We need a cordless pipette controller for cell culture and water labs, the one-handed powered kind that fills and empties glass or plastic serological pipettes from 0.1 to 100 mL. People do this all day, so it has to feel light. Keep it under 200 g without the pipette, with a grip no more than 55 mm deep and 36 mm across for small gloved hands. It ships in our standard tray, in a pocket of 170 x 60 x 210 mm.

Pipette mouth ends run from 4.8 to 8.0 mm, and people push them in with up to 20 N. It should draw 25 mL in under 7 s, lift a 300 mm column of water, hold a full pipette without dripping, and still let liquid out drop by drop. Users want to set their own top speed. Working it shouldn't take more than 8 N of finger force. One charge covers an 8 hour shift with liquid moving a fifth of the time. It charges from our 5 V adapter (3.5 x 1.35 mm barrel plug), and the battery must come out without tools, at 5 to 15 N. It takes the standard 25 mm disc filter with Luer slip ends. Whatever sits near the sample comes off by hand in three turns or fewer and goes through steam at 121 °C for 20 minutes. The rest gets wiped with 70% ethanol. Rooms are 5 to 40 °C.

We plan 30,000 a year, and parts plus assembly should stay under 40 euros. We're an ordinary lab-instrument firm: we assemble, test and do light machining here, and we buy from the usual suppliers of sheet metal, castings, mouldings in plastic and rubber, turned and milled parts, springs, printed parts, cut foam and circuit boards.

## Design

**What the brief comes down to**

- Flow: 25 mL in 7 s is 3.6 mL/s.
- Suction: 300 mm of water is 3 kPa.
- Energy: a fifth of 8 h is 1.6 h of pumping.
- Loads: 20 N up the nose from a pipette, 8 N from a finger.
- Only the nose and its gasket have to survive steam.

**Moving 100 mL from inside a hand**

1. *A small air pump, not a piston.* A syringe in a 36 mm grip could have a bore of about 30 mm. For 100 mL it needs a 141 mm stroke, and with its rod about twice that in length, against a 210 mm pocket. A reversible peristaltic pump would need no valves, but 3.6 mL/s through a 2.5 mm tube means 730 mm of tube rolled flat each second. I choose a diaphragm pump.

2. *Pump size.* The diaphragm works between a 6 mm hub and a 14 mm rim, so its mean diameter is 10 mm. A 0.5 mm eccentric gives a 1 mm stroke: 78.5 mm² x 1 mm x 100 turns/s = 7.9 mL/s, twice the need before losses. The chamber holds roughly 0.3 mL, so a sweep of 0.08 mL could reach about 20 kPa at no flow. The clamp plate stops 0.3 mm short of the chamber's roof.

3. *Pump build.* The EPDM diaphragm has a thin roll and is squeezed from 1.25 to 1.0 mm at its rim. One silicone sheet carries both flaps. A plain bore on the 5 mm eccentric would rub at 1.6 m/s, so the rod runs on a bought ball bearing. Both its rings are pressed, so I order it with extra clearance (MC5). A finished bought pump would save several moulds, but at 30,000 a year small moulded plates suit the cost aim, and I can point both hose nipples up the grip.

**One pump that must both suck and blow**

4. *Two finger valves.* A flap pump moves air one way only. Two proportional solenoid valves could route it, but they cost money and draw on the battery. Instead, each button works a moulded valve. The upper one joins the pump's inlet to the pipette, the lower one its outlet. A valve at rest vents its own pump line, so with one button pressed the pump's other side stays open.

5. *Sequence in a 10 mm press.* The brass stem's O-ring has shut the vent by 1.9 mm. After 3 mm the stem lifts a needle off its seat. The upper switch starts the motor at about 2.5 mm. The lower one sits 4.5 mm further back, so liquid first drains by gravity and is blown out only on a deep press.

6. *Holding the column.* The needle's spring presses a 2 x 1 mm O-ring into a cone with 1 N. Suction of 3 kPa over at most 12.6 mm² pulls it open with 0.04 N.

7. *Drop by drop.* The needle is 1.97 mm in a 2.00 mm jet and tapers to 1.91 mm. The open area grows from 0.09 to 0.28 mm² between 4 and 9 mm of press, then to 2.4 mm² in the last millimetre. A speed wheel at the tail sets the top speed through a potentiometer.

**A nose that goes in the steamer**

8. *Materials.* ABS softens near 100 °C, so the nosepiece is polypropylene, and the adapter and gasket are silicone. The thread is 32 x 2 mm and 4 mm long: two turns.

9. *One stack, one motion.* The adapter's ribs narrow from 9.3 to 4.3 mm over 22 mm, which covers every mouth end. Screwing the nosepiece home pushes the filter into the gasket and backs the adapter. Under a 20 N push the filter's edge closes a 0.2 mm gap and rests on the acetal head connector, at about 0.25 MPa.

**Fitting it in the grip and under 200 g**

10. *Pump upright in the grip, stack facing forward.* A motor with a 20.1 mm can flattened to 15.1 mm saves 5 mm of depth over a round one. The plates are 19 mm wide, with foam at each side against noise.

11. *Cell in the tail.* Pump and valves fill the grip, so the cell lies behind the head. A 3.7 V, 0.7 Ah pouch holds 2.59 Wh, or 2.59 h at the motor's 1 W. Three AAA NiMH cells would weigh about 22 g more and take the total past 200 g. The pouch is 8.4 mm thick. On top of the deck it would foul the cover's sliding tongue by 0.7 mm, so its bay is sunk 1.6 mm into the deck, which leaves 0.9 mm free.

12. *Battery cover.* It slides back 12 mm and lifts off. A tongue of 14 x 1.1 mm catches the head cap by 0.7 mm. Its strain is 1.5 x 1.1 x 0.7 / 10² = 1.2%, about the most that ABS springs back from. The corner at its root is drawn sharp and adds to that: it needs a radius, and repeated opening a test. The 35 degree flank multiplies the tongue's force by 1.27 at a friction of 0.3; one of 55 degrees would multiply it by 3.

**How the pieces are made**

- Shells, frame, cap, cover, buttons, wheel, pump bracket and chamber plate: injection-moulded ABS with draft. The volume pays for the moulds.
- Light ring: moulded polycarbonate. Nosepiece: moulded polypropylene with a formed thread.
- Connector, valve block and lid, rod, clamp plate and port cover: moulded acetal. The block's jets are reamed and its two slanted nipples drilled.
- Adapter, gasket, diaphragm and flap sheet: moulded rubber. The adapter's ribs are only 0.25 mm deep, so that they strip off the core.
- Stems, needles and eccentric: turned brass. Foam pads: die-cut.
- Bought: motor, bearing, switches, potentiometer, cell with thermistor, socket, filter, O-rings, screws and hose. Springs are coiled and the board assembled by suppliers.

**Order of assembly**

1. Press the bearing into the rod. Screw the motor to its bracket, then add eccentric, rod, diaphragm and clamp plate.
2. Stack chamber plate, flap sheet and port cover on their dowels and drive four screws. Add the foam.
3. Put needles and their springs into the valve block and weld on the lid. Add the button springs and the greased stems with their buttons.
4. Screw the board to the frame and insert the wheel.
5. Lay switches, socket, pump, valves and frame in the left shell. Connect hoses and wires, close with the right shell and drive four screws.
6. Fit the connector, push the pipette's hose on it and add the head cap. Two screws pass through connector, shell ears and deck into the cap.
7. Add cell pads, cell and the cover with its light ring glued in, then gasket and nose. Test for drips and filling time.

**Check against the brief**

- Mass under 200 g: met on paper, about 183 g; to be confirmed by weighing.
- Tray pocket of 170 x 60 x 210 mm: met, 154 x 47 x 182 mm.
- Grip of 55 x 36 mm at most: met below the buttons, about 50 x 32 mm. Missed in depth over the lower button, where it's about 61 mm at rest in the dish and 64 mm at the dish's lower edge. A button 7 mm shorter would, at its slope of 18 degrees, take off 6.7 mm. That leaves about 54 mm in the dish but still 57 mm at the edge, and pressed home the button would be about level with the shell. Its face, stroke, stem and spring have to be worked out together.
- Mouth ends 4.8 to 8.0 mm: met by the bore; grip to be tested.
- 20 N push: light on the connector, at about 0.25 MPa; to be tested on the bought filter, whose housing bends between adapter and connector.
- 25 mL in 7 s and 3 kPa: ample on paper, since 7.9 x (1 - 3/20) leaves 6.7 mL/s at 3 kPa; to be tested with hoses and flaps.
- No dripping: to be tested.
- Drop by drop: to be tested. The first gap is 0.015 mm a side, and 0.01 mm on a diameter changes the flow two to three times. The sizes and tolerances of jet and needle have to be worked out before release.
- Top speed set by the user: the wheel turns 220 degrees; the board's speed control is to be tested.
- Finger force of 8 N: not shown yet, with as little as 0.6 N to spare on an estimate. At the end of the press the two springs reach 3.7 + 2.1 = 5.8 N, and drag and switch bring it to an estimated 6.4 to 7.4 N. The button spring is 30 mm long when free; at 0.2 N/mm, one of 38 mm would add 1.6 N and take the press to 8 to 9 N. The force, with its estimated drag, is to be tested, and so is whether the spring, with 1.7 N at rest, pushes the stem back. If either fails, the stem's O-ring needs less squeeze than its 12%.
- Shift on one charge: met on paper, to be tested. Worn to 80%, the cell still gives 0.7 x 3.7 x 0.8 = 2.07 Wh against 1.6 Wh, which leaves 23% for the board's losses and the cold at 5 °C. A 0.5 Ah cell would be about 4 g lighter, but would give only 1.48 Wh when worn.
- 5 V adapter: the socket matches its plug; the board's charging circuit is to be tested.
- Battery out without tools at 5 to 15 N: no tools needed, and the cover's force is met on paper. The tongue takes about 7 N to bend 0.7 mm, and the 35 degree flank multiplies that by (0.7 + 0.3) / (1 - 0.3 x 0.7) = 1.27, so about 9 N. At 55 degrees it would be about 21 N. To be tested, since it follows friction closely. The cover's hold in a fall is to be tested too. The pull that frees the cell from its foam and its plug from the board isn't shown, and must be worked out as well.
- Standard filter: met for the Luer ends and a 29 mm housing; housings of other makers differ in rim and hub, and are to be tested.
- Nose off in three turns: met, two.
- Steam: materials chosen for it, and the filter is replaced instead, which the buyer hasn't agreed to yet; to be tested.
- Ethanol: to be tested on ABS under stress, at screws and tongue.
- 5 to 40 °C: to be tested.
- 40 euros: not costed; parts and assembly have to be priced before release. The moulded valves, the one-way motor and the plain switches serve it.

Other weak spots: the sole is narrow, and the controller tips at an estimated 7 degrees. It needs a wider sole or a stand, and the buyer is to be asked which. The socket is in the sole, so it lies down to charge. Overfilling wets the adapter and the filter. A shift's 1.6 h of pumping is 576,000 turns; the life of diaphragm and brushed motor is to be tested, and the buyer asked how long they must last.

**Still too deep**

The shorter lower button isn't in the model that follows yet, and it holds up the release. Made 7 mm shorter, the button would leave its spring only 4.6 mm when pressed. Today's 12 coils of 0.6 mm fill 7.2 mm, so that spring needs fewer coils of thinner wire. The button's hub would strike the valve's barrel 3 mm before the end of the press, so it needs a shorter joint with its stem. To lose the last 2 mm at the edge, either the face must stand upright like the grip, which takes more room from the spring, or the stroke must shrink, which changes the needle's taper and the switch's place.

design.py (build123d, millimetres) builds the pieces and their assembly, and ends with product, the parts list, where each made piece names the folder of its shop programs. Its other words: bodies: what moves as one, the first standing still; joins: how the copies of a body hold; joints: a tree, each at 0 in the pose drawn; after: joints that move first; holds_by: the pair that keeps a setting, or hand, or load; lifts_off: kept on by its weight, or free to be pulled out; stops: copies that meet at the end of a range; loops: pins that close a linkage; followers: pushed along until they touch; springs: their two ends; order: each copy with the way it comes from, and how far; show: about six seconds of the product at work; comes_out: pulls right out; along: threaded on before the wire is fixed; bends: pressed aside as the other moves; limbs: a latch, tab or flap that bends as part of its piece; yearly: how many are made in a year; spec: the ratings, loads, sizes and flows of such a product; harnesses: wires and cables with their ends, holds and runs, cut to length. Part 1 of 2:

FILE: design.py
"""Cordless pipette controller, 0.1-100 mL: a diaphragm pump and two metering valves in a pistol grip."""
import math
from functools import cache

from build123d import *


DRAFT = 0.6
UP = (Align.CENTER, Align.CENTER, Align.MIN)
DOWN = (Align.CENTER, Align.CENTER, Align.MAX)

# Head and rim. The rim follows an arc from the ball's centre: s runs along it, h stands above it.
BALL_R, NOSE_TILT, BOWL_END, BOWL_BORE = 22, 18, -11.3, 36.1
HEAD = Pos(-62, 0, 160) * Rot(0, NOSE_TILT, 0)
ARC_R, RIM_TOP, RIM_BOTTOM, DECK_TOP = 390, 3, -4.5, -2.3
RIM_LEDGE, RIM_WALL, RIM_ROUND, NECK_BLEND = 1.7, 3, 1.2, 7
PLAN = (-5, 136.5, 20.2, 0.26, 2.45)  # from s, to s, half width, skew, fullness
CROWN = (-5, 137.5, 20.8, 12.6, 0.1, 2.45)  # from s, to s, half width, height, its skew, its fullness
TOP_WALL = 2


def on_rim(s, h=0):
    return HEAD * Pos(0, 0, -ARC_R) * Rot(0, math.degrees(s / ARC_R), 0) * Pos(0, 0, ARC_R + h)


# Grip: guide sections from sole to rim, as front x, z, rear x, z, half width, skew, fullness, bow
GRIP = [(-24.5, -1, 25.3, -1, 16, 0, 2.35, 0), (-23.5, 31.5, 26.2, 29, 15.2, 0.04, 2.25, 0),
        (-20.3, 63.5, 26.5, 54, 14.3, 0.08, 2.15, 0), (-17, 93, 26.3, 71.5, 13.9, 0.1, 2.1, 0),
        (-13.5, 114, 25, 82, 13.7, 0.08, 2.1, 0), (-15.5, 124.5, 34, 91.5, 14.7, 0.08, 2.1, 1),
        (-31, 138.3, 47, 93.3, 17.3, 0.17, 2.2, 3), (-66, 154, 53.5, 91.6, 19.4, 0.25, 2.4, 6),
        (-67.5, 159, 56.2, 94.6, 20.4, 0.26, 2.45, 6.5)]
WALL, RIB, LIP_HIGH, SOLE_ROUND = 2.2, 1.1, 1.2, 1
HEEL = Pos(22, 0, 0) * Rot(0, 34, 0)
LIP_RUNS = [(-37, -13, 7, 58), (13, 37, 8, 84), (-44, -5, 106, 150)]  # from x, to x, from z, to z
BOSS_D, WELL_D, PILOT_D, SCREW_CLEAR, SCREW_SEAT = 4.8, 4.8, 1.75, 2.5, 3.5
LUG_THICK, LUG_WIDE = 2.4, 6.5
LUGS = [on_rim(66, -13), on_rim(112, -13)]
EAR_WIDE, EAR_THICK, EAR_Y = 9, 1.5, 7.6  # the head screws pass through an ear of each shell
CAP_PINS, CAP_PIN_D = [on_rim(30, RIM_BOTTOM) * Pos(0, y) for y in (10, -10)], 2  # locate the head cap in the deck

# Frame, board and wheel
TAIL = on_rim(118)
WHEEL_X, WHEEL_D, WHEEL_Z, WHEEL_THICK, WHEEL_TURN = 11, 24, -4.4, 3.2, 110
PEG_R, PEG_ANGLE, TRACK_FLOOR = (6.4, 8.3), 12, 1.6  # the wheel's end stop
SPINDLE_D, JOURNAL_LONG, DRIVE_D, DRIVE_FLAT = 2.8, 1.7, 1.8, 0.5
POT_SIDE, POT_HIGH, POT_OFFSET = 6.5, 3.1, 0.275  # its rotor stands off the middle of its body
BOARD_Z, BOARD_THICK, BOARD_HOLE = -0.8, 1.0, 2.4
BOARD_EDGE = [(-21, 15.5), (1, 15.5), (10, 11), (16.3, 4.3)]  # one side
BOARD_SCREWS = [(-2, 9.5), (-2, -9.5)]
CELL_PLUG_Y, GRIP_PLUG_Y = -8.5, 6
CELL_SIZE, CELL_PAD, BAY_WALL, BAY_HIGH = (37, 25, 8.4), (28, 4, 1.5), 1.3, 4.3
BAY_WIDE = CELL_SIZE[1] + 2 * 0.7 * CELL_PAD[2]  # a foam strip at each side grips the cell, squeezed 30%
CELL_FLOOR = DECK_TOP - 1.6  # sunk into the deck, so that the cover's tongue slides clear of the cell
CELL = on_rim(66.6, CELL_FLOOR)

# Battery cover
COVER = on_rim(53)
SEAM_X, SEAM_R, SEAM_GAP, COVER_TRAVEL = -10, 24, 0.2, 12
RING_X, RING_D, RING_BORE = 65.3, 11.2, 6.8
HOOKS = [COVER.inverse() * on_rim(s, 0.8) for s in (68, 92)]
HOOK_LONG, HOOK_Y, HOOK_THICK, HOOK_TOE = 6, 17.7, 1.3, 1.2
TONGUE_LONG, TONGUE_WIDE, TONGUE_THICK, TONGUE_TOP = 11.9, 14, 1.1, 6.9  # the detent's spring
ROOT_X, ROOT_TOP, ROOT_DRAFT = SEAM_X - 0.2, 10.6, 1  # where the tongue bends, and the wall that carries it
DETENT_X, DETENT_HIGH, DETENT_CATCH, HOLD_ANGLE, LEAD_ANGLE = -20, 0.9, 0.7, 35, 35

# Nose, along the head's axis
NOSE_END, NOSE_TIP_R, NOSE_WALL, NOSE_MOUTH = -67, 10.9, 1.9, 12.5
FLARE = [(18.9, -11.4), (17.8, -13.5), (15.8, -16), (13.2, -19), (11.8, -21.8), (11.3, -25.5)]
DIMPLES, DIMPLE_AT, DIMPLE_SIZE = 12, (15.5, -18.3), (2, 5.4)
THREAD_D, THREAD_PITCH, THREAD_TOP, THREAD_END, COLLAR_D = 32, 2, -7, -11, 35.6
PAD_Z, HUB_D, SEAT_D, SEAT_TOP, KEY_WIDE, KEY_LONG = -5, 13.4, 10, -1, 5, 7.5
HEAD_PORT_Z, HEAD_SCREW_Y = 2.3, 10.5
HEAD_PORT = Pos(KEY_LONG, 0, HEAD_PORT_Z) * Rot(0, 90, 0)
FILTER_D, FILTER_RIM = 29, (-11.2, -13.9)  # the housing of a standard 25 mm disc filter
FILTER_TOP, FILTER_SHOULDER, FILTER_HUB_D = -2.4, -14.5, 6.6
ADAPTER_D, ADAPTER_RIBS, RIB_PITCH, RIB_LAND = 17, 12, 2.75, 1
RIB_DEEP = 0.25  # as much undercut as strips off the core
BEAD_D, BEAD_Z, BEAD_SEAT_TOP = 19, 40, -24.4  # holds the adapter in the nosepiece until a finger lifts it 1.5 mm
MOUTH_D, THROAT_D, TAPER_LONG, AIRWAY_D = 9.3, 4.3, 22, 3.2  # standard nose for serological pipettes
NIPPLE_D, BARB_D, BARB_LONG, NIPPLE_BORE, NIPPLE_LONG = 2.7, 3.25, 2.2, 1.3, 5.5  # for hose 4 x 2.5

# Valves: the stem first shuts its pump line's vent, then lifts the needle off its seat. Sizes along a valve count from its button's face.
BUTTON_D, BUTTON_HOLE, BUTTON_PITCH, STAGGER, DISH_R = 15.6, 16.5, 24, 2.5, 35
VALVE = HEAD * Pos(51.1, 0, -71)
FILL = Pos(-STAGGER, 0, BUTTON_PITCH) * Rot(0, 90, 0)
DRAIN = Rot(0, 90, 0) * Rot(0, 0, 180)
STROKE, BUTTON_LONG, BUTTON_WALL, BUTTON_FLOOR, BUTTON_RAMP = 10, 24.2, 2, 2.4, 2.4
TAB_WIDE, TAB_THICK, TAB_R = 6, 1.6, 10.6
STEM_D, STEM_START, STEM_END, TIP_D, TIP_END = 4.5, 3, 27, 3, 10
VENT_RING, GROOVE_D, GROOVE_WIDE = 23.8, 3.05, 1.5  # O-ring 3 x 1, squeezed 12%
SEAT_RING, SEAT_GROOVE_D, SEAT_GROOVE_WIDE = 42.65, 2, 1.1  # O-ring 2 x 1, which the needle's spring presses into the seat
BARREL_D, BORE_D, CONE_D, BARREL_START, MOUTH_LONG = 8.6, 4.8, 5.7, 24, 1.7
PORT_Z, PORT_ROOM_D, JET_D, JET, SEAT_ANGLE, REAR_D, VALVE_END = 37.6, 3.2, 2, (38.4, 41), 30, 5.2, 55
NEEDLE_LAG, NEEDLE_PIN_D, NEEDLE_TAPER = 3, 1, [(1.91, 35), (1.97, 40)]  # free travel of the stem; metering taper as d, z
FLANGE_D, FLANGE_END, SPIGOT_D, NEEDLE_END = 4.2, 44, 3.4, 45.5
PLATE_THICK, PLATE_WIDE, GALLERY_WIDE, GALLERY_DEEP, LID_THICK = 4, 9, 3, 2.8, 1.6
WELD_WIDE, WELD_DEEP, WELD_TIGHT, WELD_LEAD = 6.4, 0.8, 0.4, 0.3  # the lid's ultrasonic shear joint
BLOCK_END = VALVE_END - STAGGER
PORTS = [Pos(PORT_Z - STAGGER, 0, BUTTON_PITCH) * Rot(155, 6, 0), Pos(PORT_Z, 0, 0) * Rot(-156, -4, 0),
         Pos(BLOCK_END - PLATE_THICK / 2, 0, BUTTON_PITCH)]  # suction, pressure, pipette
PORT_ROOT = 4.6
SPRING_WIRE, SPRING_D, SPRING_COILS, SPRING_FREE = 0.6, 8.4, 12, 30  # 1.7 to 3.7 N
NEEDLE_WIRE, NEEDLE_COILS, NEEDLE_FREE, NEEDLE_FITTED = 0.3, 8, 18, VALVE_END - FLANGE_END  # 1 to 2.1 N
CUP_D, CUP_DEEP = 10.8, 1.4
SPRING_FITTED = BARREL_START - BUTTON_FLOOR
SWITCH_SIZE, SWITCH_HOLE_X, SWITCH_HINGE, SWITCH_PINS = (12.8, 6.5, 5.8), 3.25, (-5.4, 5.3, 0), 5.08
SWITCH_OFFSET = 19.7  # the button leaves the roller between its switching point and its stop
SWITCHES = [VALVE * valve * Pos(-SWITCH_OFFSET, 0, along) * Rot(0, 90, 0) * Rot(90, 0, 0)
            for valve, along in ((FILL, 30.6), (DRAIN, 35.1))]  # the drain switch closes later

# Pump: z runs from the motor's axis through the stack, y up the motor
PUMP = Pos(8, 0, 15.5) * Rot(0, 10, 0) * Location(Plane((0, 0, 0), (0, -1, 0), (-1, 0, 0)))
MOTOR_D, MOTOR_FLATS, MOTOR_LONG, MOTOR_Y, MOTOR_TAB_X, MOTOR_HOLES = 20.1, 15.1, 25, 6.5, 6.6, (6.2, -6.2)
SLEEVE_WALL, SLEEVE_LONG, ROD_EYE_D, ROD_EYE_WIDE = 1.6, 10, 10.6, 3.8
BEARING_BORE, BEARING_D, BEARING_WIDE = 5, 8, 2.5  # MR85ZZ
THROW, ECCENTRIC_D, ECCENTRIC_LONG, ECCENTRIC_END, ECCENTRIC_BORE = 0.5, 5.8, 5, 1.4, 1.98
STACK, SCREW_GRID, DOWELS, DOWEL_D = (19, 22), (14, 17), [(3.6, -9.2), (-3.6, -9.2)], 1.5
CHAMBER_D, CHAMBER_DEEP, PISTON_D, PISTON_BOSS_D = 14, 2.3, 6, 3.6
DIAPHRAGM_D, DIAPHRAGM_THICK, DIAPHRAGM_SEAT, WEB_THICK, ROLL_DEEP = 16.8, 1.25, 1, 0.8, 0.8  # the seat's depth sets its squeeze
SHEET_SIZE, SHEET_THICK, SHEET_SEAT = (14, 9.6), 0.6, 0.5
CLAMP_THICK, CHAMBER_THICK, COVER_THICK = 1.5, 4.8, 2
SHELF_Y, BRACKET_Z = MOTOR_Y - 2, MOTOR_FLATS / 2
DIAPHRAGM_Z = BRACKET_Z + 6
CHAMBER_Z = DIAPHRAGM_Z + DIAPHRAGM_SEAT
PORT_COVER_Z = CHAMBER_Z + CHAMBER_THICK
SHEET_Z = PORT_COVER_Z - SHEET_SEAT
FLAP_X, FLAP_Y, FLAP_WIDE, FLAP_LONG, FLAP_SLIT, FLAP_PORT, DUCT_Z = 3, 2.5, 3, 3, 0.6, 1.6, 2.2
FOAM = (16, 9, 2)
SOCKET = Pos(17.5, 0, 1)  # behind the sweep of the pump rod's eye
SOCKET_SIZE, SOCKET_TAGS, PLUG_HOLE = (6.4, 6.5, 11.5), [(2.6, 1.4, 13.5), (2.6, -1.4, 13.5)], 4.6
CASE_SCREWS = [Pos(4.5, 0, 7.4), VALVE * Pos(43.5, 0, BUTTON_PITCH / 2), *LUGS]


def egg(turn, skew, fullness):
    """A point (along, across) of a unit egg-shaped outline."""
    c, s = math.cos(turn), math.sin(turn)
    r = (abs(c) ** fullness + abs(s) ** fullness) ** (-1 / fullness)
    return c * r, s * r * (1 + skew * c * r)


def grip_point(rise, around):
    """The left half of the grip's skin: the guide sections blended as a cubic B-spline."""
    beyond = lambda a, b: [2 * p - q for p, q in zip(a, b)]
    rows = [beyond(GRIP[0], GRIP[1]), *GRIP, beyond(GRIP[-1], GRIP[-2])]
    k = min(int(rise * (len(GRIP) - 1)), len(GRIP) - 2)
    f = rise * (len(GRIP) - 1) - k
    shares = ((1 - f) ** 3, 3 * f**3 - 6 * f**2 + 4, -3 * f**3 + 3 * f**2 + 3 * f + 1, f**3)
    x0, z0, x1, z1, half, skew, fullness, bow = (sum(w * v for w, v in zip(shares, column)) / 6 for column in zip(*rows[k:k + 4]))
    along, across = egg(math.pi * (1.1 * around - 0.05), skew, fullness)
    chord = Vector(x1 - x0, 0, z1 - z0)
    return Vector(x0, -half * across, z0) + chord * (along + 1) / 2 + chord.cross(Vector(0, 1, 0)).normalized() * bow * (1 - along**2)


def crown_point(back, around):
    """The skin of neck and battery cover: half ellipses that stand on the rim's arc."""
    start, end, half, high, skew, fullness = CROWN
    turn = math.radians(140 - 132 * back)
    along, across = egg(turn, PLAN[3], fullness)
    lift = egg(turn, skew, fullness)[1] * math.sin(math.pi * around)
    return (on_rim(start + (end - start) * (along + 1) / 2, high * lift) * Pos(0, half * across * math.cos(math.pi * around))).position


def inside_skin(stock, point, depth, seed):
    """What lies on the seed's side of a skin, `depth` under it."""
    def sunk(a, b):
        p = point(a, b)
        return p + (point(a + 1e-4, b) - p).cross(point(a, b + 1e-4) - p).normalized() * depth

    skin = Face.make_surface_from_array_of_points([[sunk(i / 48, j / 36) for j in range(37)] for i in range(49)], tol=0.02)
    return next(s for s in split_solids(stock, skin) if s.is_inside(seed))


def split_solids(stock, face):
    return [s for side in stock.split(face, Keep.BOTH) if side for s in ShapeList(side if isinstance(side, list) else [side]).solids()]


def slab(x0, x1, y0, y1, z0, z1):
    return Solid.make_box(abs(x1 - x0), abs(y1 - y0), abs(z1 - z0), Plane((min(x0, x1), min(y0, y1), min(z0, z1))))


def under(h):
    """All that lies under the rim's arc at height h."""
    return HEAD * Solid.make_cylinder(ARC_R + h, 160, Plane((0, -80, -ARC_R), (0, 0, -1), (0, 1, 0)))


def ball(depth):
    return HEAD * Rot(0, 0, 170) * Solid.make_sphere(BALL_R - depth)


@cache
def grip_body(depth):
    """The left half of grip and head bowl, `depth` under the skin. Inner bodies run past the rim."""
    stock = Rot(-DRAFT if depth else 0, 0, 0) * slab(-100, 80, -30, 9, depth, 180) & slab(-100, 80, -30, 0, -1, 180) & under(RIM_BOTTOM + (0.3 if depth else 0))
    return inside_skin(stock, grip_point, -depth, (0, -1, 50)) + (ball(depth) & stock)


@cache
def top_body(depth):
    """Dome, neck and battery cover as one, `depth` under the skin."""
    stock = HEAD * slab(-30, 150, -30, 30, -40, 30) - under(RIM_TOP - (0.3 if depth else 0))
    body = inside_skin(stock - HEAD * slab(-40, 12, -40, 40, -50, 40), crown_point, depth, on_rim(70, 5).position) + (ball(depth) & stock)
    crease = [e for e in body.edges() if e.distance_to(on_rim(20 - depth, 9.5 - depth).position) < 1.5]
    return body.fillet(4 + depth, crease) if not depth else body


@cache
def outline():
    """The right half of the white covers' outline from nose to tail, as points (s, y) with their normals."""
    start, end, half, skew, fullness = PLAN
    with BuildSketch() as plan:
        with BuildLine():
            points = [egg(math.radians(a), skew, fullness) for a in range(0, 181, 10)]
            side = Spline([(start + (end - start) * (a + 1) / 2, half * b) for a, b in points], tangents=[(0, 1), (0, -1)])
            Line(side @ 1, side @ 0)
        make_face()
        Circle(BALL_R - 0.2)
        split(bisect_by=Plane.ZX)
        fillet(plan.vertices().sort_by(Axis.Y)[-1], NECK_BLEND)
    edge = Wire([e for e in plan.edges() if e.center().Y > 1])
    up = Vector(0, 0, math.copysign(1, (edge @ 1).X))
    return sorted(((edge @ (k / 60), up.cross(edge % (k / 60))) for k in range(61)), key=lambda spot: spot[0].X)


def closed(half):
    """A smooth ring through the points of its right half."""
    right = Edge.make_spline(half, [Vector(0, half[1].Y), Vector(0, -half[-2].Y)], parameters=list(range(len(half))), scale=False)
    return Wire([right, right.mirror(Plane.XZ)])


def band():
    """The rim's outside: a drafted wall square to the arc."""
    def spot(p, z):
        h = (ARC_R + z) / math.cos(p.X / ARC_R) - ARC_R
        return (on_rim(p.X, h) * Pos(0, p.Y * (1 + (h - RIM_TOP) / 900))).position

    return Solid.make_loft([closed([spot(p + n * RIM_LEDGE, z) for p, n in outline()]) for z in (-36, 8)], ruled=True)


def tray(wall, floor):
    """The room inside the rim, drafted along the frame's own z."""
    def spot(p, n, z):
        top = (TAIL.inverse() * on_rim(p.X, RIM_TOP) * Pos(0, p.Y)).position
        return top + (n / 50 + (0, 0, 1)) * (z - top.Z)

    rings = [closed([spot(p + n * (RIM_LEDGE - wall), n, z) for p, n in outline()]) for z in (-32, 6)]
    return Solid.make_loft(rings, ruled=True) - TAIL.inverse() * under(floor)


def cover_zone(gap):
    """All behind the curved seam between head cap and battery cover."""
    with BuildPart() as zone:
        with Locations(COVER * Pos(SEAM_X + SEAM_R, 0)):
            Cylinder(SEAM_R + gap, 100)
            Box(120, 100, 100, align=(Align.MIN, Align.CENTER, Align.CENTER))
    return zone.part


def post(d, high, taper=DRAFT):
    """A drafted pin along z, d across at its foot."""
    return Solid.make_cone(d / 2, d / 2 - high * math.tan(math.radians(taper)), high)


def pad(long, wide, high, taper=DRAFT):
    """A drafted block along z, long x wide at its foot."""
    less = 2 * high * math.tan(math.radians(taper))
    return Solid.make_loft([Wire.make_rect(long, wide), Pos(0, 0, high) * Wire.make_rect(long - less, wide - less)], ruled=True)


def turned(points):
    """A solid of revolution about z from (radius, z) corners."""
    return Solid.revolve(Face(Wire.make_polygon([(r, 0, z) for r, z in points])), 360, Axis.Z)


def sector(r0, r1, z0, z1, half_angle):
    """Part of a ring about z, centred on x."""
    section = Face(Wire.make_polygon([(r0, 0, z0), (r1, 0, z0), (r1, 0, z1), (r0, 0, z1)]))
    return Rot(0, 0, -half_angle) * Solid.revolve(section, 2 * half_angle, Axis.Z)


def nipple(sunk):
    """A barbed hose nipple along z, its root sunk into what carries it."""
    r, barb = NIPPLE_D / 2, NIPPLE_LONG - BARB_LONG
    return turned([(0, -sunk), (r + 0.2, -sunk), (r, barb), (BARB_D / 2, barb), (BARB_D / 2, barb + 0.3), (r - 0.15, NIPPLE_LONG), (0, NIPPLE_LONG)])


def duct(sunk):
    """A nipple's moulded bore along z, from `sunk` behind its root."""
    return Pos(0, 0, -sunk) * post(NIPPLE_BORE - 0.3, sunk + NIPPLE_LONG, -DRAFT)


def outward(place, y):
    """At a place, y off the seam, with z toward the left shell's wall."""
    return place * Pos(0, -y, 0) * Rot(90, 0, 0)


def rib(place, x0, x1, z0, z1, y):
    """A rib from the left shell's wall to y off the seam, along x or z of a place."""
    return outward(place * Pos((x0 + x1) / 2, 0, (z0 + z1) / 2), y) * pad(abs(x1 - x0) or RIB, abs(z1 - z0) or RIB, 22, -DRAFT)


def rooted(features):
    """Ribs and bosses, ended inside the shell's wall."""
    return [s for feature in features for s in (feature & grip_body(WALL / 2)).solids()]


def seam_strip(outer, inner, longer):
    """Strips of the seam's face between two depths, for the lip and its rebate."""
    face = lambda depth: grip_body(depth).faces().filter_by(Plane.XZ).sort_by(SortBy.AREA)[-1]
    return [f for x0, x1, z0, z1 in LIP_RUNS for f in ((face(outer) - face(inner)) & slab(x0 - longer, x1, -1, 1, z0 - longer, z1 + longer)).faces()]


def boss_start(place):
    return LUG_THICK / 2 if place in LUGS else 0


def screw_wells():
    return [outward(place, SCREW_SEAT) * post(WELL_D, 20, -DRAFT) for place in CASE_SCREWS]


def switch_posts(spread=0):
    return [Pos((switch * Pos(side * (SWITCH_HOLE_X + spread), 0)).position) for switch in SWITCHES for side in (1, -1)]


def ear(play):
    """The left shell's ear, which lies between connector and frame, in the head's axes."""
    return outward(Pos(0, 0, RIM_BOTTOM), EAR_Y - play) * pad(EAR_WIDE + 2 * play, 2 * EAR_THICK, 16, -DRAFT)


def ear_hole():
    """Upright, as the mould's slide draws it, and long enough for the slanted screw."""
    with BuildPart() as hole:
        with BuildSketch(Plane((HEAD * Pos(0, -HEAD_SCREW_Y, RIM_BOTTOM - EAR_THICK / 2)).position)):
            SlotCenterToCenter(0.6, SCREW_CLEAR - 0.1)
        extrude(amount=2, both=True)
    return hole.part


@cache
def half_shell():
    """What both shells share, drawn as the left one."""
    stack, high, half = PUMP * Rot(0, 90, 0) * Rot(-90, 0, 0), STACK[1] / 2 + 0.8, SWITCH_SIZE[2] / 2
    ribs = [rib(stack, -19, -9, -high, -high, 6), rib(stack, -19, -12, high, high, 7),  # fence round the pump
            rib(stack, 0.8 - BRACKET_Z, 0.8 - BRACKET_Z, -4, 3, 7),
            rib(stack, *[-PORT_COVER_Z - COVER_THICK - 0.8] * 2, -4, 4, 7.8),
            *[rib(stack, -18, -9, z, z, STACK[0] / 2 + 0.7 * FOAM[2]) for z in (-6, 0, 6)],  # press on the foam
            rib(SOCKET, -3.9, -3.9, 0, 9, 0.5), rib(SOCKET, 3.35, 12, 8, 8, 0), rib(SOCKET, -2, 12, 2.8, 2.8, SOCKET_SIZE[1] / 2 + 0.1),
            rib(SOCKET, -0.6, 1, SOCKET_SIZE[2] + 0.15, SOCKET_SIZE[2] + 5, 0),  # takes the plug's push on edge
            rib(TAIL, WHEEL_X - 3.5, WHEEL_X + 5, WHEEL_Z - JOURNAL_LONG, WHEEL_Z - 0.6, 0),  # the wheel's lower bearing
            *[outward(place, half) * post(3.2, 20, -DRAFT) for place in switch_posts(0.6)]]  # the hoses pass between these
    for valve, side in ((FILL, -1), (DRAIN, 1)):
        button, barrel = VALVE * Pos(valve.position), VALVE * Pos(0, 0, valve.position.Z)
        z = side * (TAB_R - 1)
        track = rib(button, 12, BUTTON_LONG + STROKE - 0.5, z, z, 0)  # stops the button's tab and keeps it from turning
        ribs += [track - button * slab(BUTTON_LONG - TAB_THICK, 40, -TAB_WIDE / 2 - 0.25, 1, -20, 20),
                 rib(barrel, *[BLOCK_END - PLATE_THICK - 0.7] * 2, -6, 6, 1.5) - VALVE * valve * Solid.make_cylinder(BARREL_D / 2 + 0.05, 60),
                 rib(barrel, 42.5, 48, 0, 0, BARREL_D / 2 + 0.3), rib(button, VALVE_END + LID_THICK + 0.1, 72, 0, 0, 0)]
    with BuildPart() as shell:
        add(grip_body(0))
        fillet(shell.faces().sort_by(Axis.Z)[0].edges().filter_by(GeomType.BSPLINE), SOLE_ROUND)
        add(grip_body(WALL), mode=Mode.SUBTRACT)
        add(rooted([HEEL * slab(-WALL, 0, -20, 0, -5, 12)]))
        add(HEEL * slab(0, 10, -20, 1, -5, 12), mode=Mode.SUBTRACT)
        add(HEAD * turned([(0, 0), (BOWL_BORE / 2, 0), (BOWL_BORE / 2, BOWL_END), (20.5, BOWL_END), (20.5, -30), (0, -30)]), mode=Mode.SUBTRACT)
        add(rooted([*ribs, HEAD * ear(0) & under(RIM_BOTTOM)]))
        add([ear_hole(), TAIL * Pos(WHEEL_X, 0, WHEEL_Z - JOURNAL_LONG - 0.2) * Solid.make_cylinder(SPINDLE_D / 2 + 0.1, 3)], mode=Mode.SUBTRACT)
        with Locations(VALVE * FILL, VALVE * DRAIN):
            Cylinder(BUTTON_HOLE / 2, 30, align=UP, mode=Mode.SUBTRACT)
        with Locations(SOCKET):
            Box(SOCKET_SIZE[0] + 0.2, SOCKET_SIZE[1] + 0.2, 3, align=UP, mode=Mode.SUBTRACT)
            Cylinder(PLUG_HOLE / 2, 4, mode=Mode.SUBTRACT)
    return shell.part


def make_left_shell():
    with BuildPart() as shell:
        add(half_shell())
        add(rooted([outward(place, boss_start(place)) * post(BOSS_D, 22, -DRAFT) for place in CASE_SCREWS]))
        add([outward(place, 0) * post(PILOT_D + 0.1, 10.5) for place in CASE_SCREWS], mode=Mode.SUBTRACT)
        extrude(seam_strip(WALL / 2, WALL - 0.15, 0), LIP_HIGH, dir=(0, 1, 0))
        add([outward(place, -2.6) * post(1.8, SWITCH_SIZE[2], -DRAFT) for place in switch_posts()])  # pegs through the switches
    return shell.part


def make_right_shell():
    with BuildPart() as shell:
        add(half_shell())
        add(rooted([outward(place, boss_start(place)) * post(WELL_D + 2.4, 22, -DRAFT) for place in CASE_SCREWS]))
        add(screw_wells(), mode=Mode.SUBTRACT)
        with Locations(*[outward(place, 0) for place in CASE_SCREWS]):
            Cylinder(SCREW_CLEAR / 2, 10, mode=Mode.SUBTRACT)
        extrude(seam_strip(WALL / 2 - 0.1, WALL + 0.1, 0.3), LIP_HIGH + 0.2, dir=(0, -1, 0), mode=Mode.SUBTRACT)
    return shell.part.mirror(Plane.XZ)


def hook_places():
    """The heel of each of the cover's hooks, in the cover's axes, with y pointing outward."""
    return [Pos(hook.position) * Rot(0, 0, turn) * Pos(0, HOOK_Y) for hook in HOOKS for turn in (0, 180)]


def ledge_windows():
    """The rooms for the hooks' toes, open through the deck, in the frame's axes."""
    places = [TAIL.inverse() * COVER * place * Pos(0, HOOK_TOE / 2) for place in hook_places()]
    return [Pos(place.position) * Pos(0, 0, -7) * pad(HOOK_LONG + 0.6, HOOK_TOE + 0.6, 9) & place * slab(-9, 9, -9, 9, -9, 0.25) for place in places]


def wheel_pocket():
    return Pos(WHEEL_X, 0, WHEEL_Z + WHEEL_THICK + 0.3) * Rot(180, 0, 0) * post(WHEEL_D + 0.8, 6, -1)


def make_rim_frame():
    here = TAIL.inverse()
    with BuildPart() as frame:
        add(here * ((band() & under(RIM_TOP)) - under(RIM_BOTTOM)))
        fillet(frame.faces().filter_by(GeomType.CYLINDER).sort_by(Axis.Z)[-1].edges(), RIM_ROUND)
        add(tray(RIM_WALL, DECK_TOP), mode=Mode.SUBTRACT)
        seat = HEAD * turned([(0, PAD_Z), (17.4, PAD_Z), (18.4, -3.6), (14, DECK_TOP + 0.1), (0, DECK_TOP + 0.1)])  # of the connector
        add(here * (seat - HEAD * slab(-EAR_WIDE / 2 - 0.5, EAR_WIDE / 2 + 0.5, -30, 30, -9, RIM_BOTTOM + 0.5)))
        with BuildSketch(Plane((here * HEAD * Pos(0, 0, -3.6)).position)):  # keyhole and screw holes
            SlotCenterToCenter(1, HUB_D + 0.5)
            Rectangle(KEY_LONG + NIPPLE_LONG + 0.8, KEY_WIDE + 0.4, align=(Align.MIN, Align.CENTER))
            with GridLocations(0, 2 * HEAD_SCREW_Y, 1, 2):
                SlotCenterToCenter(0.9, SCREW_CLEAR)
        extrude(amount=8, both=True, mode=Mode.SUBTRACT)
        with BuildSketch(*[Plane((here * pin * Pos(0, 0, (DECK_TOP - RIM_BOTTOM) / 2)).position) for pin in CAP_PINS]):
            SlotCenterToCenter(0.8, CAP_PIN_D + 0.2)
        extrude(amount=3, both=True, mode=Mode.SUBTRACT)
        for s, y, size in ((35.5, -1.5, (19, 9)), (91.5, 6, (7.6, 12))):  # ways for hose and wires
            with BuildSketch(Plane((here * on_rim(s, DECK_TOP) * Pos(0, y)).position)):
                RectangleRounded(*size, 2)
            extrude(amount=6, both=True, mode=Mode.SUBTRACT)
        long = CELL_SIZE[0] + 0.6
        bay = Pos((here * CELL * Pos(0, 0, BAY_HIGH / 2)).position) * Pos(0, 0, -8)  # walls all round the cell, and a flat floor
        add(bay * pad(long + 2 * BAY_WALL + 0.4, BAY_WIDE + 2 * BAY_WALL + 0.2, 16) & here * CELL * slab(-30, 30, -20, 20, -1.2, BAY_HIGH))
        for place in hook_places():  # ledges for the cover's hooks, and ribs that guide their toes
            add(Pos((here * COVER * place * Pos(0, 1.7)).position) * Pos(0, 0, -4) * pad(HOOK_LONG, 3, 5.5))
            add(Pos((here * COVER * Pos(COVER_TRAVEL - 2, 0) * place * Pos(0, HOOK_TOE + 1.2)).position) * Pos(0, 0, -5) * pad(1.5, 2, 5))
        for place in hook_places()[2:]:  # the rear hooks stop here
            add(Pos((here * COVER * Pos(COVER_TRAVEL + HOOK_LONG / 2, 0) * place * Pos(0, 0.5, -HOOK_THICK)).position) * Pos(0.8, 0, -4) * pad(1.5, 3.6, 4.7))
        add([*ledge_windows(), wheel_pocket()], mode=Mode.SUBTRACT)
        add(Pos(WHEEL_X, 0, WHEEL_Z) * sector(*PEG_R, TRACK_FLOOR + 0.4, WHEEL_THICK + 1, PEG_ANGLE))
        with Locations(*[(x, y, BOARD_Z) for x, y in BOARD_SCREWS]):
            add(turned([(0, 0), (BOSS_D / 2, 0), (BOSS_D / 2 + 0.1, -2.6), (BOSS_D / 2, -5.8), (0, -5.8)]))
            Hole(PILOT_D / 2, 7)
        for lug in LUGS:  # the case screws pass through these
            with Locations((here * lug).position):
                add(Pos(0, 0, -LUG_WIDE / 2) * pad(LUG_WIDE, LUG_THICK - 0.12, 13.2, -DRAFT))
                Cylinder(SCREW_CLEAR / 2 - 0.1, 4, rotation=(90, 0, 0), mode=Mode.SUBTRACT)
        # The cell's room comes last, since a lug reaches up into it
        add(bay * pad(long, BAY_WIDE - 0.2, 16, -DRAFT) & here * CELL * slab(-30, 30, -20, 20, 0, 9), mode=Mode.SUBTRACT)
    return frame.part


def detent(x, z, way):
    """A ridge across the latch, whose holding flank begins at x, z; it points up (1) or down (-1)."""
    deep = DETENT_HIGH + TONGUE_THICK
    hold, lead = deep / math.tan(math.radians(HOLD_ANGLE)), 0.4 + DETENT_HIGH / math.tan(math.radians(LEAD_ANGLE))
    corners = [(-0.4, 0), (0, 0), (hold, -deep), (-lead, -deep), (-lead, -DETENT_HIGH)]
    return Solid.extrude(Face(Wire.make_polygon([(x + way * a, -2.5, z + way * b) for a, b in corners])), (0, 5, 0))


def make_head_cap():
    here = HEAD.inverse()
    with BuildPart() as cap:
        add(here * top_body(0))
        add([here * top_body(TOP_WALL), here * cover_zone(SEAM_GAP)], mode=Mode.SUBTRACT)
        for y in (HEAD_SCREW_Y, -HEAD_SCREW_Y):
            foot = Pos(0, y, DECK_TOP + 0.1)
            add(foot * post(BOSS_D, 25, -DRAFT) & here * ball(TOP_WALL / 2))
            add(foot * post(PILOT_D + 0.1, 15), mode=Mode.SUBTRACT)
        for place in CAP_PINS:
            pin = Pos((here * place).position) * post(CAP_PIN_D, 14, -DRAFT)
            add([pin & here * top_body(TOP_WALL / 2), pin & here * under(RIM_TOP)])
        add(here * COVER * detent(DETENT_X + DETENT_CATCH / math.tan(math.radians(HOLD_ANGLE)), TONGUE_TOP + DETENT_HIGH - DETENT_CATCH, -1))
    return cap.part


def ring_window(play):
    """The light ring's room in the cover's axes: a ring, less the sunken bar that carries its white centre."""
    ring = Pos(RING_X, 0, -8) * turned([(RING_BORE / 2 + play, 0), (RING_D / 2 - play, 0), (RING_D / 2 - play, 20), (RING_BORE / 2 + play, 20)])
    return ring - (slab(RING_X - 0.9 - play, RING_X + 0.9 + play, -8, 8, -9, 12) & COVER.inverse() * top_body(TOP_WALL / 2))


def make_battery_cover():
    here = COVER.inverse()
    with BuildPart() as cover:
        add(here * (top_body(0) & cover_zone(0)))
        add(here * top_body(TOP_WALL), mode=Mode.SUBTRACT)
        add(ring_window(0), mode=Mode.SUBTRACT)
        for place in hook_places():
            leg = place * Pos(0, 4 - HOOK_THICK, -HOOK_THICK) * pad(HOOK_LONG, 8, 12, -DRAFT)
            add([(leg & here * top_body(TOP_WALL / 2)) - here * under(RIM_TOP), leg & place * (slab(-5, 5, -5, 0, -5, 3) + slab(-5, 5, -5, HOOK_TOE, -5, 0))])
        half, low = TONGUE_WIDE / 2, TONGUE_TOP - TONGUE_THICK
        tip = Pos(-TONGUE_LONG, 0) * here * cover_zone(0)  # curved, to lift past the head cap's edge
        tongue = slab(-30, 0, -half, half, low, TONGUE_TOP) & tip
        roof = Pos(SEAM_X + SEAM_R, 0, ROOT_TOP) * Rot(180, 0, 0)  # the tongue hangs on a drafted wall along the seam
        root = slab(-30, 0, -half, half, low, ROOT_TOP) & roof * post(2 * SEAM_R, ROOT_TOP, -ROOT_DRAFT)
        behind = roof * post(2 * (SEAM_R - TOP_WALL), ROOT_TOP, -ROOT_DRAFT)
        add([tongue + root - behind, detent(DETENT_X, TONGUE_TOP + DETENT_HIGH, 1)])
        for y in (8, -8):  # keep the cell in its bay in a fall, with room to swell
            add(Pos(12, y, CELL_FLOOR + CELL_SIZE[2] + 0.7) * pad(16, RIB, 10, -DRAFT) & here * top_body(TOP_WALL / 2))
    return cover.part


def make_light_ring():
    here = COVER.inverse()
    with BuildPart() as ring:
        add(ring_window(0.1))
        add(here * top_body(0), mode=Mode.INTERSECT)
        add(here * top_body(TOP_WALL), mode=Mode.SUBTRACT)
    return ring.part


def spindle(more):
    """The rotor's flatted opening, `more` larger all round."""
    with BuildPart() as shaft:
        Cylinder(DRIVE_D / 2 + more, POT_HIGH, align=UP)
        add(slab(DRIVE_FLAT + more, 3, -3, 3, 0, POT_HIGH), mode=Mode.SUBTRACT)
    return shaft.part


def make_speed_wheel():
    with BuildPart() as wheel:
        add(post(WHEEL_D, WHEEL_THICK, 1))
        fillet(wheel.edges().sort_by(Axis.Z)[-1], 0.8)
        for turn, half_angle in ((0, WHEEL_TURN + PEG_ANGLE), (180, 36)):  # the peg's track, and coring behind its ends
            add(Rot(0, 0, turn) * sector(2.6, PEG_R[1] + 0.3, TRACK_FLOOR, WHEEL_THICK, half_angle), mode=Mode.SUBTRACT)
        neck, r = BOARD_Z + BOARD_THICK - WHEEL_Z - 0.3, SPINDLE_D / 2  # it runs in the board and in the shells, and only turns the rotor
        add(turned([(0, -JOURNAL_LONG), (r, -JOURNAL_LONG), (r, -0.5), (r + 1, -0.5), (r + 1, 0), (r, 0), (r, neck), (0, neck)]))
        add(Pos(0, 0, neck) * spindle(-0.05))
    return wheel.part


def dimple():
    r, long = DIMPLE_SIZE
    arc = Edge.make_ellipse(long, r, Plane.ZX, 0, 180)
    return Solid.revolve(Face(Wire([arc, Edge.make_line(arc @ 1, arc @ 0)])), 360, Axis.Z)


def make_nosepiece():
    inner, floor = NOSE_TIP_R - NOSE_WALL, NOSE_END + NOSE_WALL
    with BuildPart() as nose:
        with BuildSketch(Plane.XZ) as profile:
            with BuildLine():
                Spline(FLARE)
                rim, ledge, seat = FILTER_D / 2, FILTER_RIM[1], FLARE[-1][0] - NOSE_WALL  # the ledge drives the filter into its gasket
                bore = Spline((seat + 0.3, BEAD_SEAT_TOP + 0.6), (10.2, -21), (11.7, -17.8), (rim - 0.9, ledge))
                Polyline(FLARE[-1], (NOSE_TIP_R, NOSE_END), (NOSE_MOUTH / 2 + 0.6, NOSE_END), (NOSE_MOUTH / 2, floor), (inner, floor),
                         (seat, BEAD_SEAT_TOP), bore @ 0)
                Polyline(bore @ 1, (rim + 0.3, ledge), (rim + 0.4, ledge + 1), (THREAD_D / 2, THREAD_END - 0.5), (THREAD_D / 2, THREAD_TOP),
                         (COLLAR_D / 2 - 0.1, THREAD_TOP), (COLLAR_D / 2, FLARE[0][1]), FLARE[0])
            make_face()
            fillet(profile.vertices().group_by(Axis.Y)[0].sort_by(Axis.X)[-1], 1)
        revolve(axis=Axis.Z)
        with PolarLocations(DIMPLE_AT[0], DIMPLES):
            add(Pos(0, 0, DIMPLE_AT[1]) * Rot(0, 39, 0) * dimple(), mode=Mode.SUBTRACT)
    return nose.part


def make_adapter():
    long = FILTER_SHOULDER + 0.3 - NOSE_END - NOSE_WALL  # squeezed 0.3 by the filter
    crest = lambda z: max(MOUTH_D + (THROAT_D - MOUTH_D) * z / TAPER_LONG, THROAT_D - (z - TAPER_LONG) / 10) / 2
    ribs = [(crest(z + up) + out, z + up) for z in (k * RIB_PITCH for k in range(ADAPTER_RIBS))
            for up, out in ((0, 0), (RIB_LAND, 0), (RIB_LAND + 0.3, RIB_DEEP), (RIB_PITCH - 0.6, RIB_DEEP))]
    with BuildPart() as adapter:
        with BuildSketch(Plane.XZ):
            Polygon((ADAPTER_D / 2, 0), (BEAD_D / 2 - 0.6, BEAD_Z - 1.4), (BEAD_D / 2, BEAD_Z - 0.4), (BEAD_D / 2, BEAD_Z + 0.4), (ADAPTER_D / 2, long),
                    (2.1, long), (1.8, long - 9.5),  # grips a male Luer cone
                    (AIRWAY_D / 2, long - 10), (AIRWAY_D / 2, ADAPTER_RIBS * RIB_PITCH), *ribs[::-1], align=None)
        revolve(axis=Axis.Z)
    return adapter.part


def make_filter():
    hub, r, tip, (top, bottom) = FILTER_HUB_D / 2, FILTER_D / 2, FILTER_SHOULDER - 8.5, FILTER_RIM
    with BuildPart() as disc:  # female Luer slip above, male below, 6% tapers; its membrane is left out
        add(turned([(2.145, FILTER_TOP), (hub, FILTER_TOP), (hub, top + 0.6), (r - 2, top), (r, top), (r, bottom), (r - 2, bottom), (9, FILTER_SHOULDER),
                    (2.235, FILTER_SHOULDER), (1.98, tip), (1.1, tip), (1.1, FILTER_TOP - 8), (1.905, FILTER_TOP - 8)]))
    return disc.part


def make_gasket():
    out, bore, top, lip = SEAT_D / 2 + 0.15, FILTER_HUB_D / 2 - 0.15, SEAT_TOP + 0.15, FILTER_TOP - 0.2  # squeezed 15 to 20%
    with BuildPart() as gasket:
        add(turned([(1.5, top), (out - 0.05, top), (out, THREAD_TOP), (7, THREAD_TOP), (7, THREAD_TOP - 1.2),
                    (bore + 0.7, THREAD_TOP - 1.2), (bore, THREAD_TOP), (bore, lip), (1.5, lip)]))
    return gasket.part


def connector_seat():
    """The gasket's seat and the airway above it."""
    return Pos(0, 0, THREAD_TOP) * post(SEAT_D, SEAT_TOP - THREAD_TOP) + Pos(0, 0, SEAT_TOP) * post(2.2, HEAD_PORT_Z + 0.9 - SEAT_TOP)


def make_head_connector():
    r = THREAD_D / 2
    with BuildPart() as connector:
        add(turned([(0, THREAD_TOP), (r - 2.6, THREAD_TOP), (r - 2.4, THREAD_END), (r, THREAD_END), (r, THREAD_TOP), (COLLAR_D / 2, THREAD_TOP),
                    (COLLAR_D / 2 - 0.1, PAD_Z), (HUB_D / 2, PAD_Z), (HUB_D / 2 - 0.1, SEAT_TOP + 1.7), (0, SEAT_TOP + 1.7)]))
        add(Pos(KEY_LONG / 2 - 1.25, 0, PAD_Z) * pad(KEY_LONG + 2.5, KEY_WIDE, HEAD_PORT_Z + 2.1 - PAD_Z))
        add(HEAD_PORT * nipple(1))
        add([connector_seat(), HEAD_PORT * duct(KEY_LONG), ear(0.3), Rot(0, 0, 180) * ear(0.3)], mode=Mode.SUBTRACT)
        with GridLocations(0, 2 * HEAD_SCREW_Y, 1, 2):
            Hole(SCREW_CLEAR / 2)
    return connector.part


def make_button():
    r, ramp = BUTTON_D / 2, BUTTON_LONG - BUTTON_RAMP
    with BuildPart() as button:
        add(turned([(0, -1), (r, -1), (r + 0.22, ramp), (r - 1.1, BUTTON_LONG), (0, BUTTON_LONG)]))  # the bevel lifts the switch's roller
        with Locations(Pos(0, 0, 0.4 - DISH_R) * Rot(90, 0, 0)):
            Cylinder(DISH_R, 20, mode=Mode.SUBTRACT)
        fillet(button.faces().sort_by(Axis.Z)[0].edges(), 0.6)
        add(slab(r - 3, TAB_R, -TAB_WIDE / 2, TAB_WIDE / 2, BUTTON_LONG - TAB_THICK, BUTTON_LONG))
        add(slab(0, TAB_R, -TAB_WIDE / 2, TAB_WIDE / 2, ramp, BUTTON_LONG) & Solid.make_cylinder(r + 0.22, BUTTON_LONG))
        bore, grip = r - BUTTON_WALL, TIP_D / 2 - 0.02  # the stem's tip is knurled
        add(turned([(0, BUTTON_FLOOR), (grip, BUTTON_FLOOR), (grip, TIP_END), (2.9, TIP_END), (3, BUTTON_FLOOR),
                    (bore - 0.1, BUTTON_FLOOR), (bore + 0.12, BUTTON_LONG), (0, BUTTON_LONG)]), mode=Mode.SUBTRACT)
    return button.part


def make_valve_stem():
    with BuildPart() as stem:
        with BuildSketch(Plane.XZ):
            Polygon((0, STEM_START), (TIP_D / 2 - 0.3, STEM_START), (TIP_D / 2, STEM_START + 0.6), (TIP_D / 2, TIP_END), (STEM_D / 2, TIP_END),
                    (STEM_D / 2, STEM_END - 0.3), (STEM_D / 2 - 0.3, STEM_END), (0, STEM_END), align=None)
            with Locations((GROOVE_D / 2, VENT_RING)):
                Rectangle(2, GROOVE_WIDE, align=(Align.MIN, Align.CENTER), mode=Mode.SUBTRACT)
        revolve(axis=Axis.Z)
    return stem.part


def needle_point():
    """The needle from its tip to its ring's groove, as d, z: push pin, metering taper, land and shoulder."""
    groove = SEAT_RING - SEAT_GROOVE_WIDE / 2
    return [(NEEDLE_PIN_D, STEM_END + NEEDLE_LAG), (NEEDLE_PIN_D, NEEDLE_TAPER[0][1] - 1), *NEEDLE_TAPER,
            (NEEDLE_TAPER[1][0], groove - 0.8), (2.7, groove - 0.2), (2.7, groove)]


def make_needle():
    front, back = SEAT_RING - SEAT_GROOVE_WIDE / 2, SEAT_RING + SEAT_GROOVE_WIDE / 2
    corners = [(0, STEM_END + NEEDLE_LAG), *needle_point(), (SEAT_GROOVE_D, front), (SEAT_GROOVE_D, back), (FLANGE_D, back),
               (FLANGE_D, FLANGE_END), (SPIGOT_D, FLANGE_END), (SPIGOT_D, NEEDLE_END), (0, NEEDLE_END)]
    with BuildPart() as needle:
        add(turned([(d / 2, z) for d, z in corners]))
    return needle.part


def stem_bore():
    """Vent mouth with a 15 degree lead-in, sealing bore, the floor that stops the stem, and the port's room, which no ring reaches."""
    r, floor = BORE_D / 2, STEM_END + STROKE
    return turned([(0, BARREL_START), (CONE_D / 2, BARREL_START), (r, BARREL_START + MOUTH_LONG), (r, floor),
                   (PORT_ROOM_D / 2, floor), (PORT_ROOM_D / 2, JET[0]), (0, JET[0])])


def needle_bore():
    """The jet before it is reamed, the seat's cone and the spring's room."""
    cored, cone_end = JET_D / 2 - 0.15, JET[1] + (REAR_D - JET_D) / 2 / math.tan(math.radians(SEAT_ANGLE))
    return turned([(0, JET[0]), (cored, JET[0]), (cored, JET[1] - 0.2), (JET_D / 2, JET[1]), (REAR_D / 2, cone_end),
                   (REAR_D / 2 + 0.12, VALVE_END), (0, VALVE_END)])


def valve_plate(x, wide, thick):
    with BuildPart() as plate:
        with BuildSketch(Plane.YZ.offset(x)):
            with Locations((0, BUTTON_PITCH / 2)):
                SlotCenterToCenter(BUTTON_PITCH, wide, rotation=90)
        extrude(amount=thick)
    return plate.part


def gallery():
    """The passage from both needles to the pipette's port, and the lid's seat over it."""
    return [valve_plate(BLOCK_END, GALLERY_WIDE, -GALLERY_DEEP), valve_plate(BLOCK_END, WELD_WIDE, -WELD_DEEP - 0.2)]


def pipette_duct():
    return PORTS[2] * Pos(0, 0, PORT_ROOT) * duct(PORT_ROOT - 2)


def valve_block_blank():
    seat = SPRING_D / 2 + 0.2
    with BuildPart() as block:
        add(valve_plate(BLOCK_END, PLATE_WIDE, -PLATE_THICK))
        for valve in (FILL, DRAIN):
            with Locations(valve * Pos(0, 0, BARREL_START)):
                Cylinder(BARREL_D / 2, BLOCK_END - BARREL_START, align=UP)
                add(turned([(0, 0), (seat, 0), (seat + 0.1, -CUP_DEEP), (CUP_D / 2, -CUP_DEEP), (CUP_D / 2, 1.2), (0, 1.2)]))  # centres the spring
        add([port * Pos(0, 0, PORT_ROOT) * nipple(1.2) for port in PORTS])
        add([valve * bore for valve in (FILL, DRAIN) for bore in (stem_bore(), needle_bore())], mode=Mode.SUBTRACT)
        add([*gallery(), pipette_duct()], mode=Mode.SUBTRACT)
    return block.part

def make_valve_block():
    with BuildPart() as block:
        add(valve_block_blank())
        with Locations(*PORTS[:2]):
            Cylinder(NIPPLE_BORE / 2, PORT_ROOT + NIPPLE_LONG, align=UP, mode=Mode.SUBTRACT)
        with Locations(FILL, DRAIN), Locations((0, 0, JET[0])):
            Cylinder(JET_D / 2, JET[1] - JET[0], align=UP, mode=Mode.SUBTRACT)
    return block.part


def spring_pockets():
    return [Pos(-BLOCK_END, 0) * valve * Pos(0, 0, VALVE_END - 4) * post(FLANGE_D + 0.4, 4) for valve in (FILL, DRAIN)]


def make_valve_lid():
    with BuildPart() as lid:  # its plug melts into the block until the plate lands; the flash stays under the plug
        add([valve_plate(0, PLATE_WIDE, LID_THICK), valve_plate(0, WELD_WIDE + WELD_TIGHT, -WELD_DEEP)])
        chamfer(lid.faces().sort_by(Axis.X)[0].edges(), WELD_LEAD)  # centres the plug before the weld
        add(DRAIN * post(FLANGE_D + 3.2, STAGGER + LID_THICK))
        add(spring_pockets(), mode=Mode.SUBTRACT)
    return lid.part


def make_spring(d=SPRING_D, wire=SPRING_WIRE, fitted=SPRING_FITTED):
    with BuildPart() as spring:
        Cylinder(d / 2, fitted, align=UP)
        Hole(d / 2 - wire)
    return spring.part


def make_needle_spring():
    return make_spring(FLANGE_D, NEEDLE_WIRE, NEEDLE_FITTED)


def motor_can(more, y0, y1, taper=0):
    """The motor's flatted outline, `more` larger all round, along the pump's y."""
    with BuildPart() as can:
        with BuildSketch(Plane.XZ.offset(-y0)):
            Circle(MOTOR_D / 2 + more)
            Rectangle(30, MOTOR_FLATS + 2 * more, mode=Mode.INTERSECT)
        extrude(amount=y0 - y1, taper=taper)
    return can.part


def stack_plate(thick, hole=SCREW_CLEAR):
    """One layer of the pump's stack."""
    with BuildPart() as plate:
        with BuildSketch():
            RectangleRounded(*STACK, 2)
        extrude(amount=thick, taper=DRAFT if thick > 3 else 0)
        with GridLocations(*SCREW_GRID, 2, 2):
            add(post(hole, thick, -DRAFT), mode=Mode.SUBTRACT)
    return plate.part


def dowels():
    """Two pins at one end of the stack, so that its plates go together one way only."""
    return [Pos(dowel) * post(DOWEL_D, 1.5, 3) for dowel in DOWELS]


def make_pump_bracket():
    with BuildPart() as bracket:
        add(Pos(0, 0, BRACKET_Z) * stack_plate(CHAMBER_Z - BRACKET_Z, PILOT_D - 0.1))
        add([Pos(0, 0, CHAMBER_Z) * dowel for dowel in dowels()])
        sleeve = motor_can(SLEEVE_WALL, SHELF_Y, MOTOR_Y + SLEEVE_LONG, -DRAFT)
        r, seat = CHAMBER_D / 2, DIAPHRAGM_D / 2 + 0.2
        add(turned([(0, BRACKET_Z), (r - 0.1, BRACKET_Z), (r, DIAPHRAGM_Z), (seat, DIAPHRAGM_Z), (seat, CHAMBER_Z), (0, CHAMBER_Z)]), mode=Mode.SUBTRACT)
        add(sleeve)
        add(motor_can(0.1, MOTOR_Y, MOTOR_Y + SLEEVE_LONG, -DRAFT), mode=Mode.SUBTRACT)
        with Locations(Rot(90, 0, 0)):
            Hole(3.15)  # centres the motor's boss
            with Locations(*[(x, 0) for x in MOTOR_HOLES]):
                Hole(1.2)
    return bracket.part


def make_eccentric():
    with BuildPart() as eccentric:  # its shoulder meets the bearing's inner ring
        with Locations((0, 0, -BEARING_WIDE / 2)):
            Cylinder(BEARING_BORE / 2, ECCENTRIC_END + BEARING_WIDE / 2, align=UP)
            Cylinder(ECCENTRIC_D / 2, ECCENTRIC_LONG - ECCENTRIC_END - BEARING_WIDE / 2, align=DOWN)
        chamfer(eccentric.edges().sort_by(Axis.Z)[-1], 0.3)
        with Locations((-THROW, 0)):
            Hole(ECCENTRIC_BORE / 2)
    return eccentric.part


def bearing_seat():
    """0.08 tight on the outer ring, which stops at a lip."""
    return Rot(90, 0, 0) * Pos(0, 0, -BEARING_WIDE / 2) * Solid.make_cylinder(BEARING_D / 2 - 0.04, ROD_EYE_WIDE)


def make_pump_rod():
    with BuildPart() as rod:  # the clamp plate seats on its boss
        Cylinder(ROD_EYE_D / 2, ROD_EYE_WIDE, rotation=(90, 0, 0))
        add(turned([(0, 4.5), (1.7, 4.5), (1.7, 5.5), (2.2, 6.5), (2.2, DIAPHRAGM_Z - 2), (PISTON_D / 2, DIAPHRAGM_Z - 1.2),
                    (PISTON_D / 2, DIAPHRAGM_Z), (PISTON_BOSS_D / 2, DIAPHRAGM_Z), (PISTON_BOSS_D / 2, CHAMBER_Z), (0, CHAMBER_Z)]))
        add(bearing_seat(), mode=Mode.SUBTRACT)
        Cylinder(BEARING_D / 2 - 0.4, ROD_EYE_WIDE, rotation=(90, 0, 0), mode=Mode.SUBTRACT)
        with Locations((0, 0, CHAMBER_Z)):
            Hole(PILOT_D / 2, 7.2)
    return rod.part


def make_diaphragm():
    bore, hub, rim, edge, root = PISTON_BOSS_D / 2, PISTON_D / 2, CHAMBER_D / 2, DIAPHRAGM_D / 2, 1.4 * WEB_THICK
    with BuildPart() as diaphragm:  # a thin roll between hub and rim, free of stress at mid-stroke
        with BuildSketch(Plane.XZ):
            with BuildLine():
                ThreePointArc((hub, 0), ((hub + rim) / 2, -ROLL_DEEP), (rim, 0))
                Polyline((rim, 0), (edge, 0), (edge, DIAPHRAGM_THICK), (rim + 0.2, DIAPHRAGM_THICK), (rim, root))
                ThreePointArc((rim, root), ((hub + rim) / 2, WEB_THICK - ROLL_DEEP), (hub, root))
                Polyline((hub, root), (hub - 0.2, DIAPHRAGM_THICK), (bore, DIAPHRAGM_THICK), (bore, 0), (hub, 0))
            make_face()
        revolve(axis=Axis.Z)
    return diaphragm.part


def make_clamp_plate():
    with BuildPart() as plate:
        Cylinder(PISTON_D / 2, CLAMP_THICK, align=DOWN)
        CounterSinkHole(1.15, 2, counter_sink_angle=90)
    return plate.part
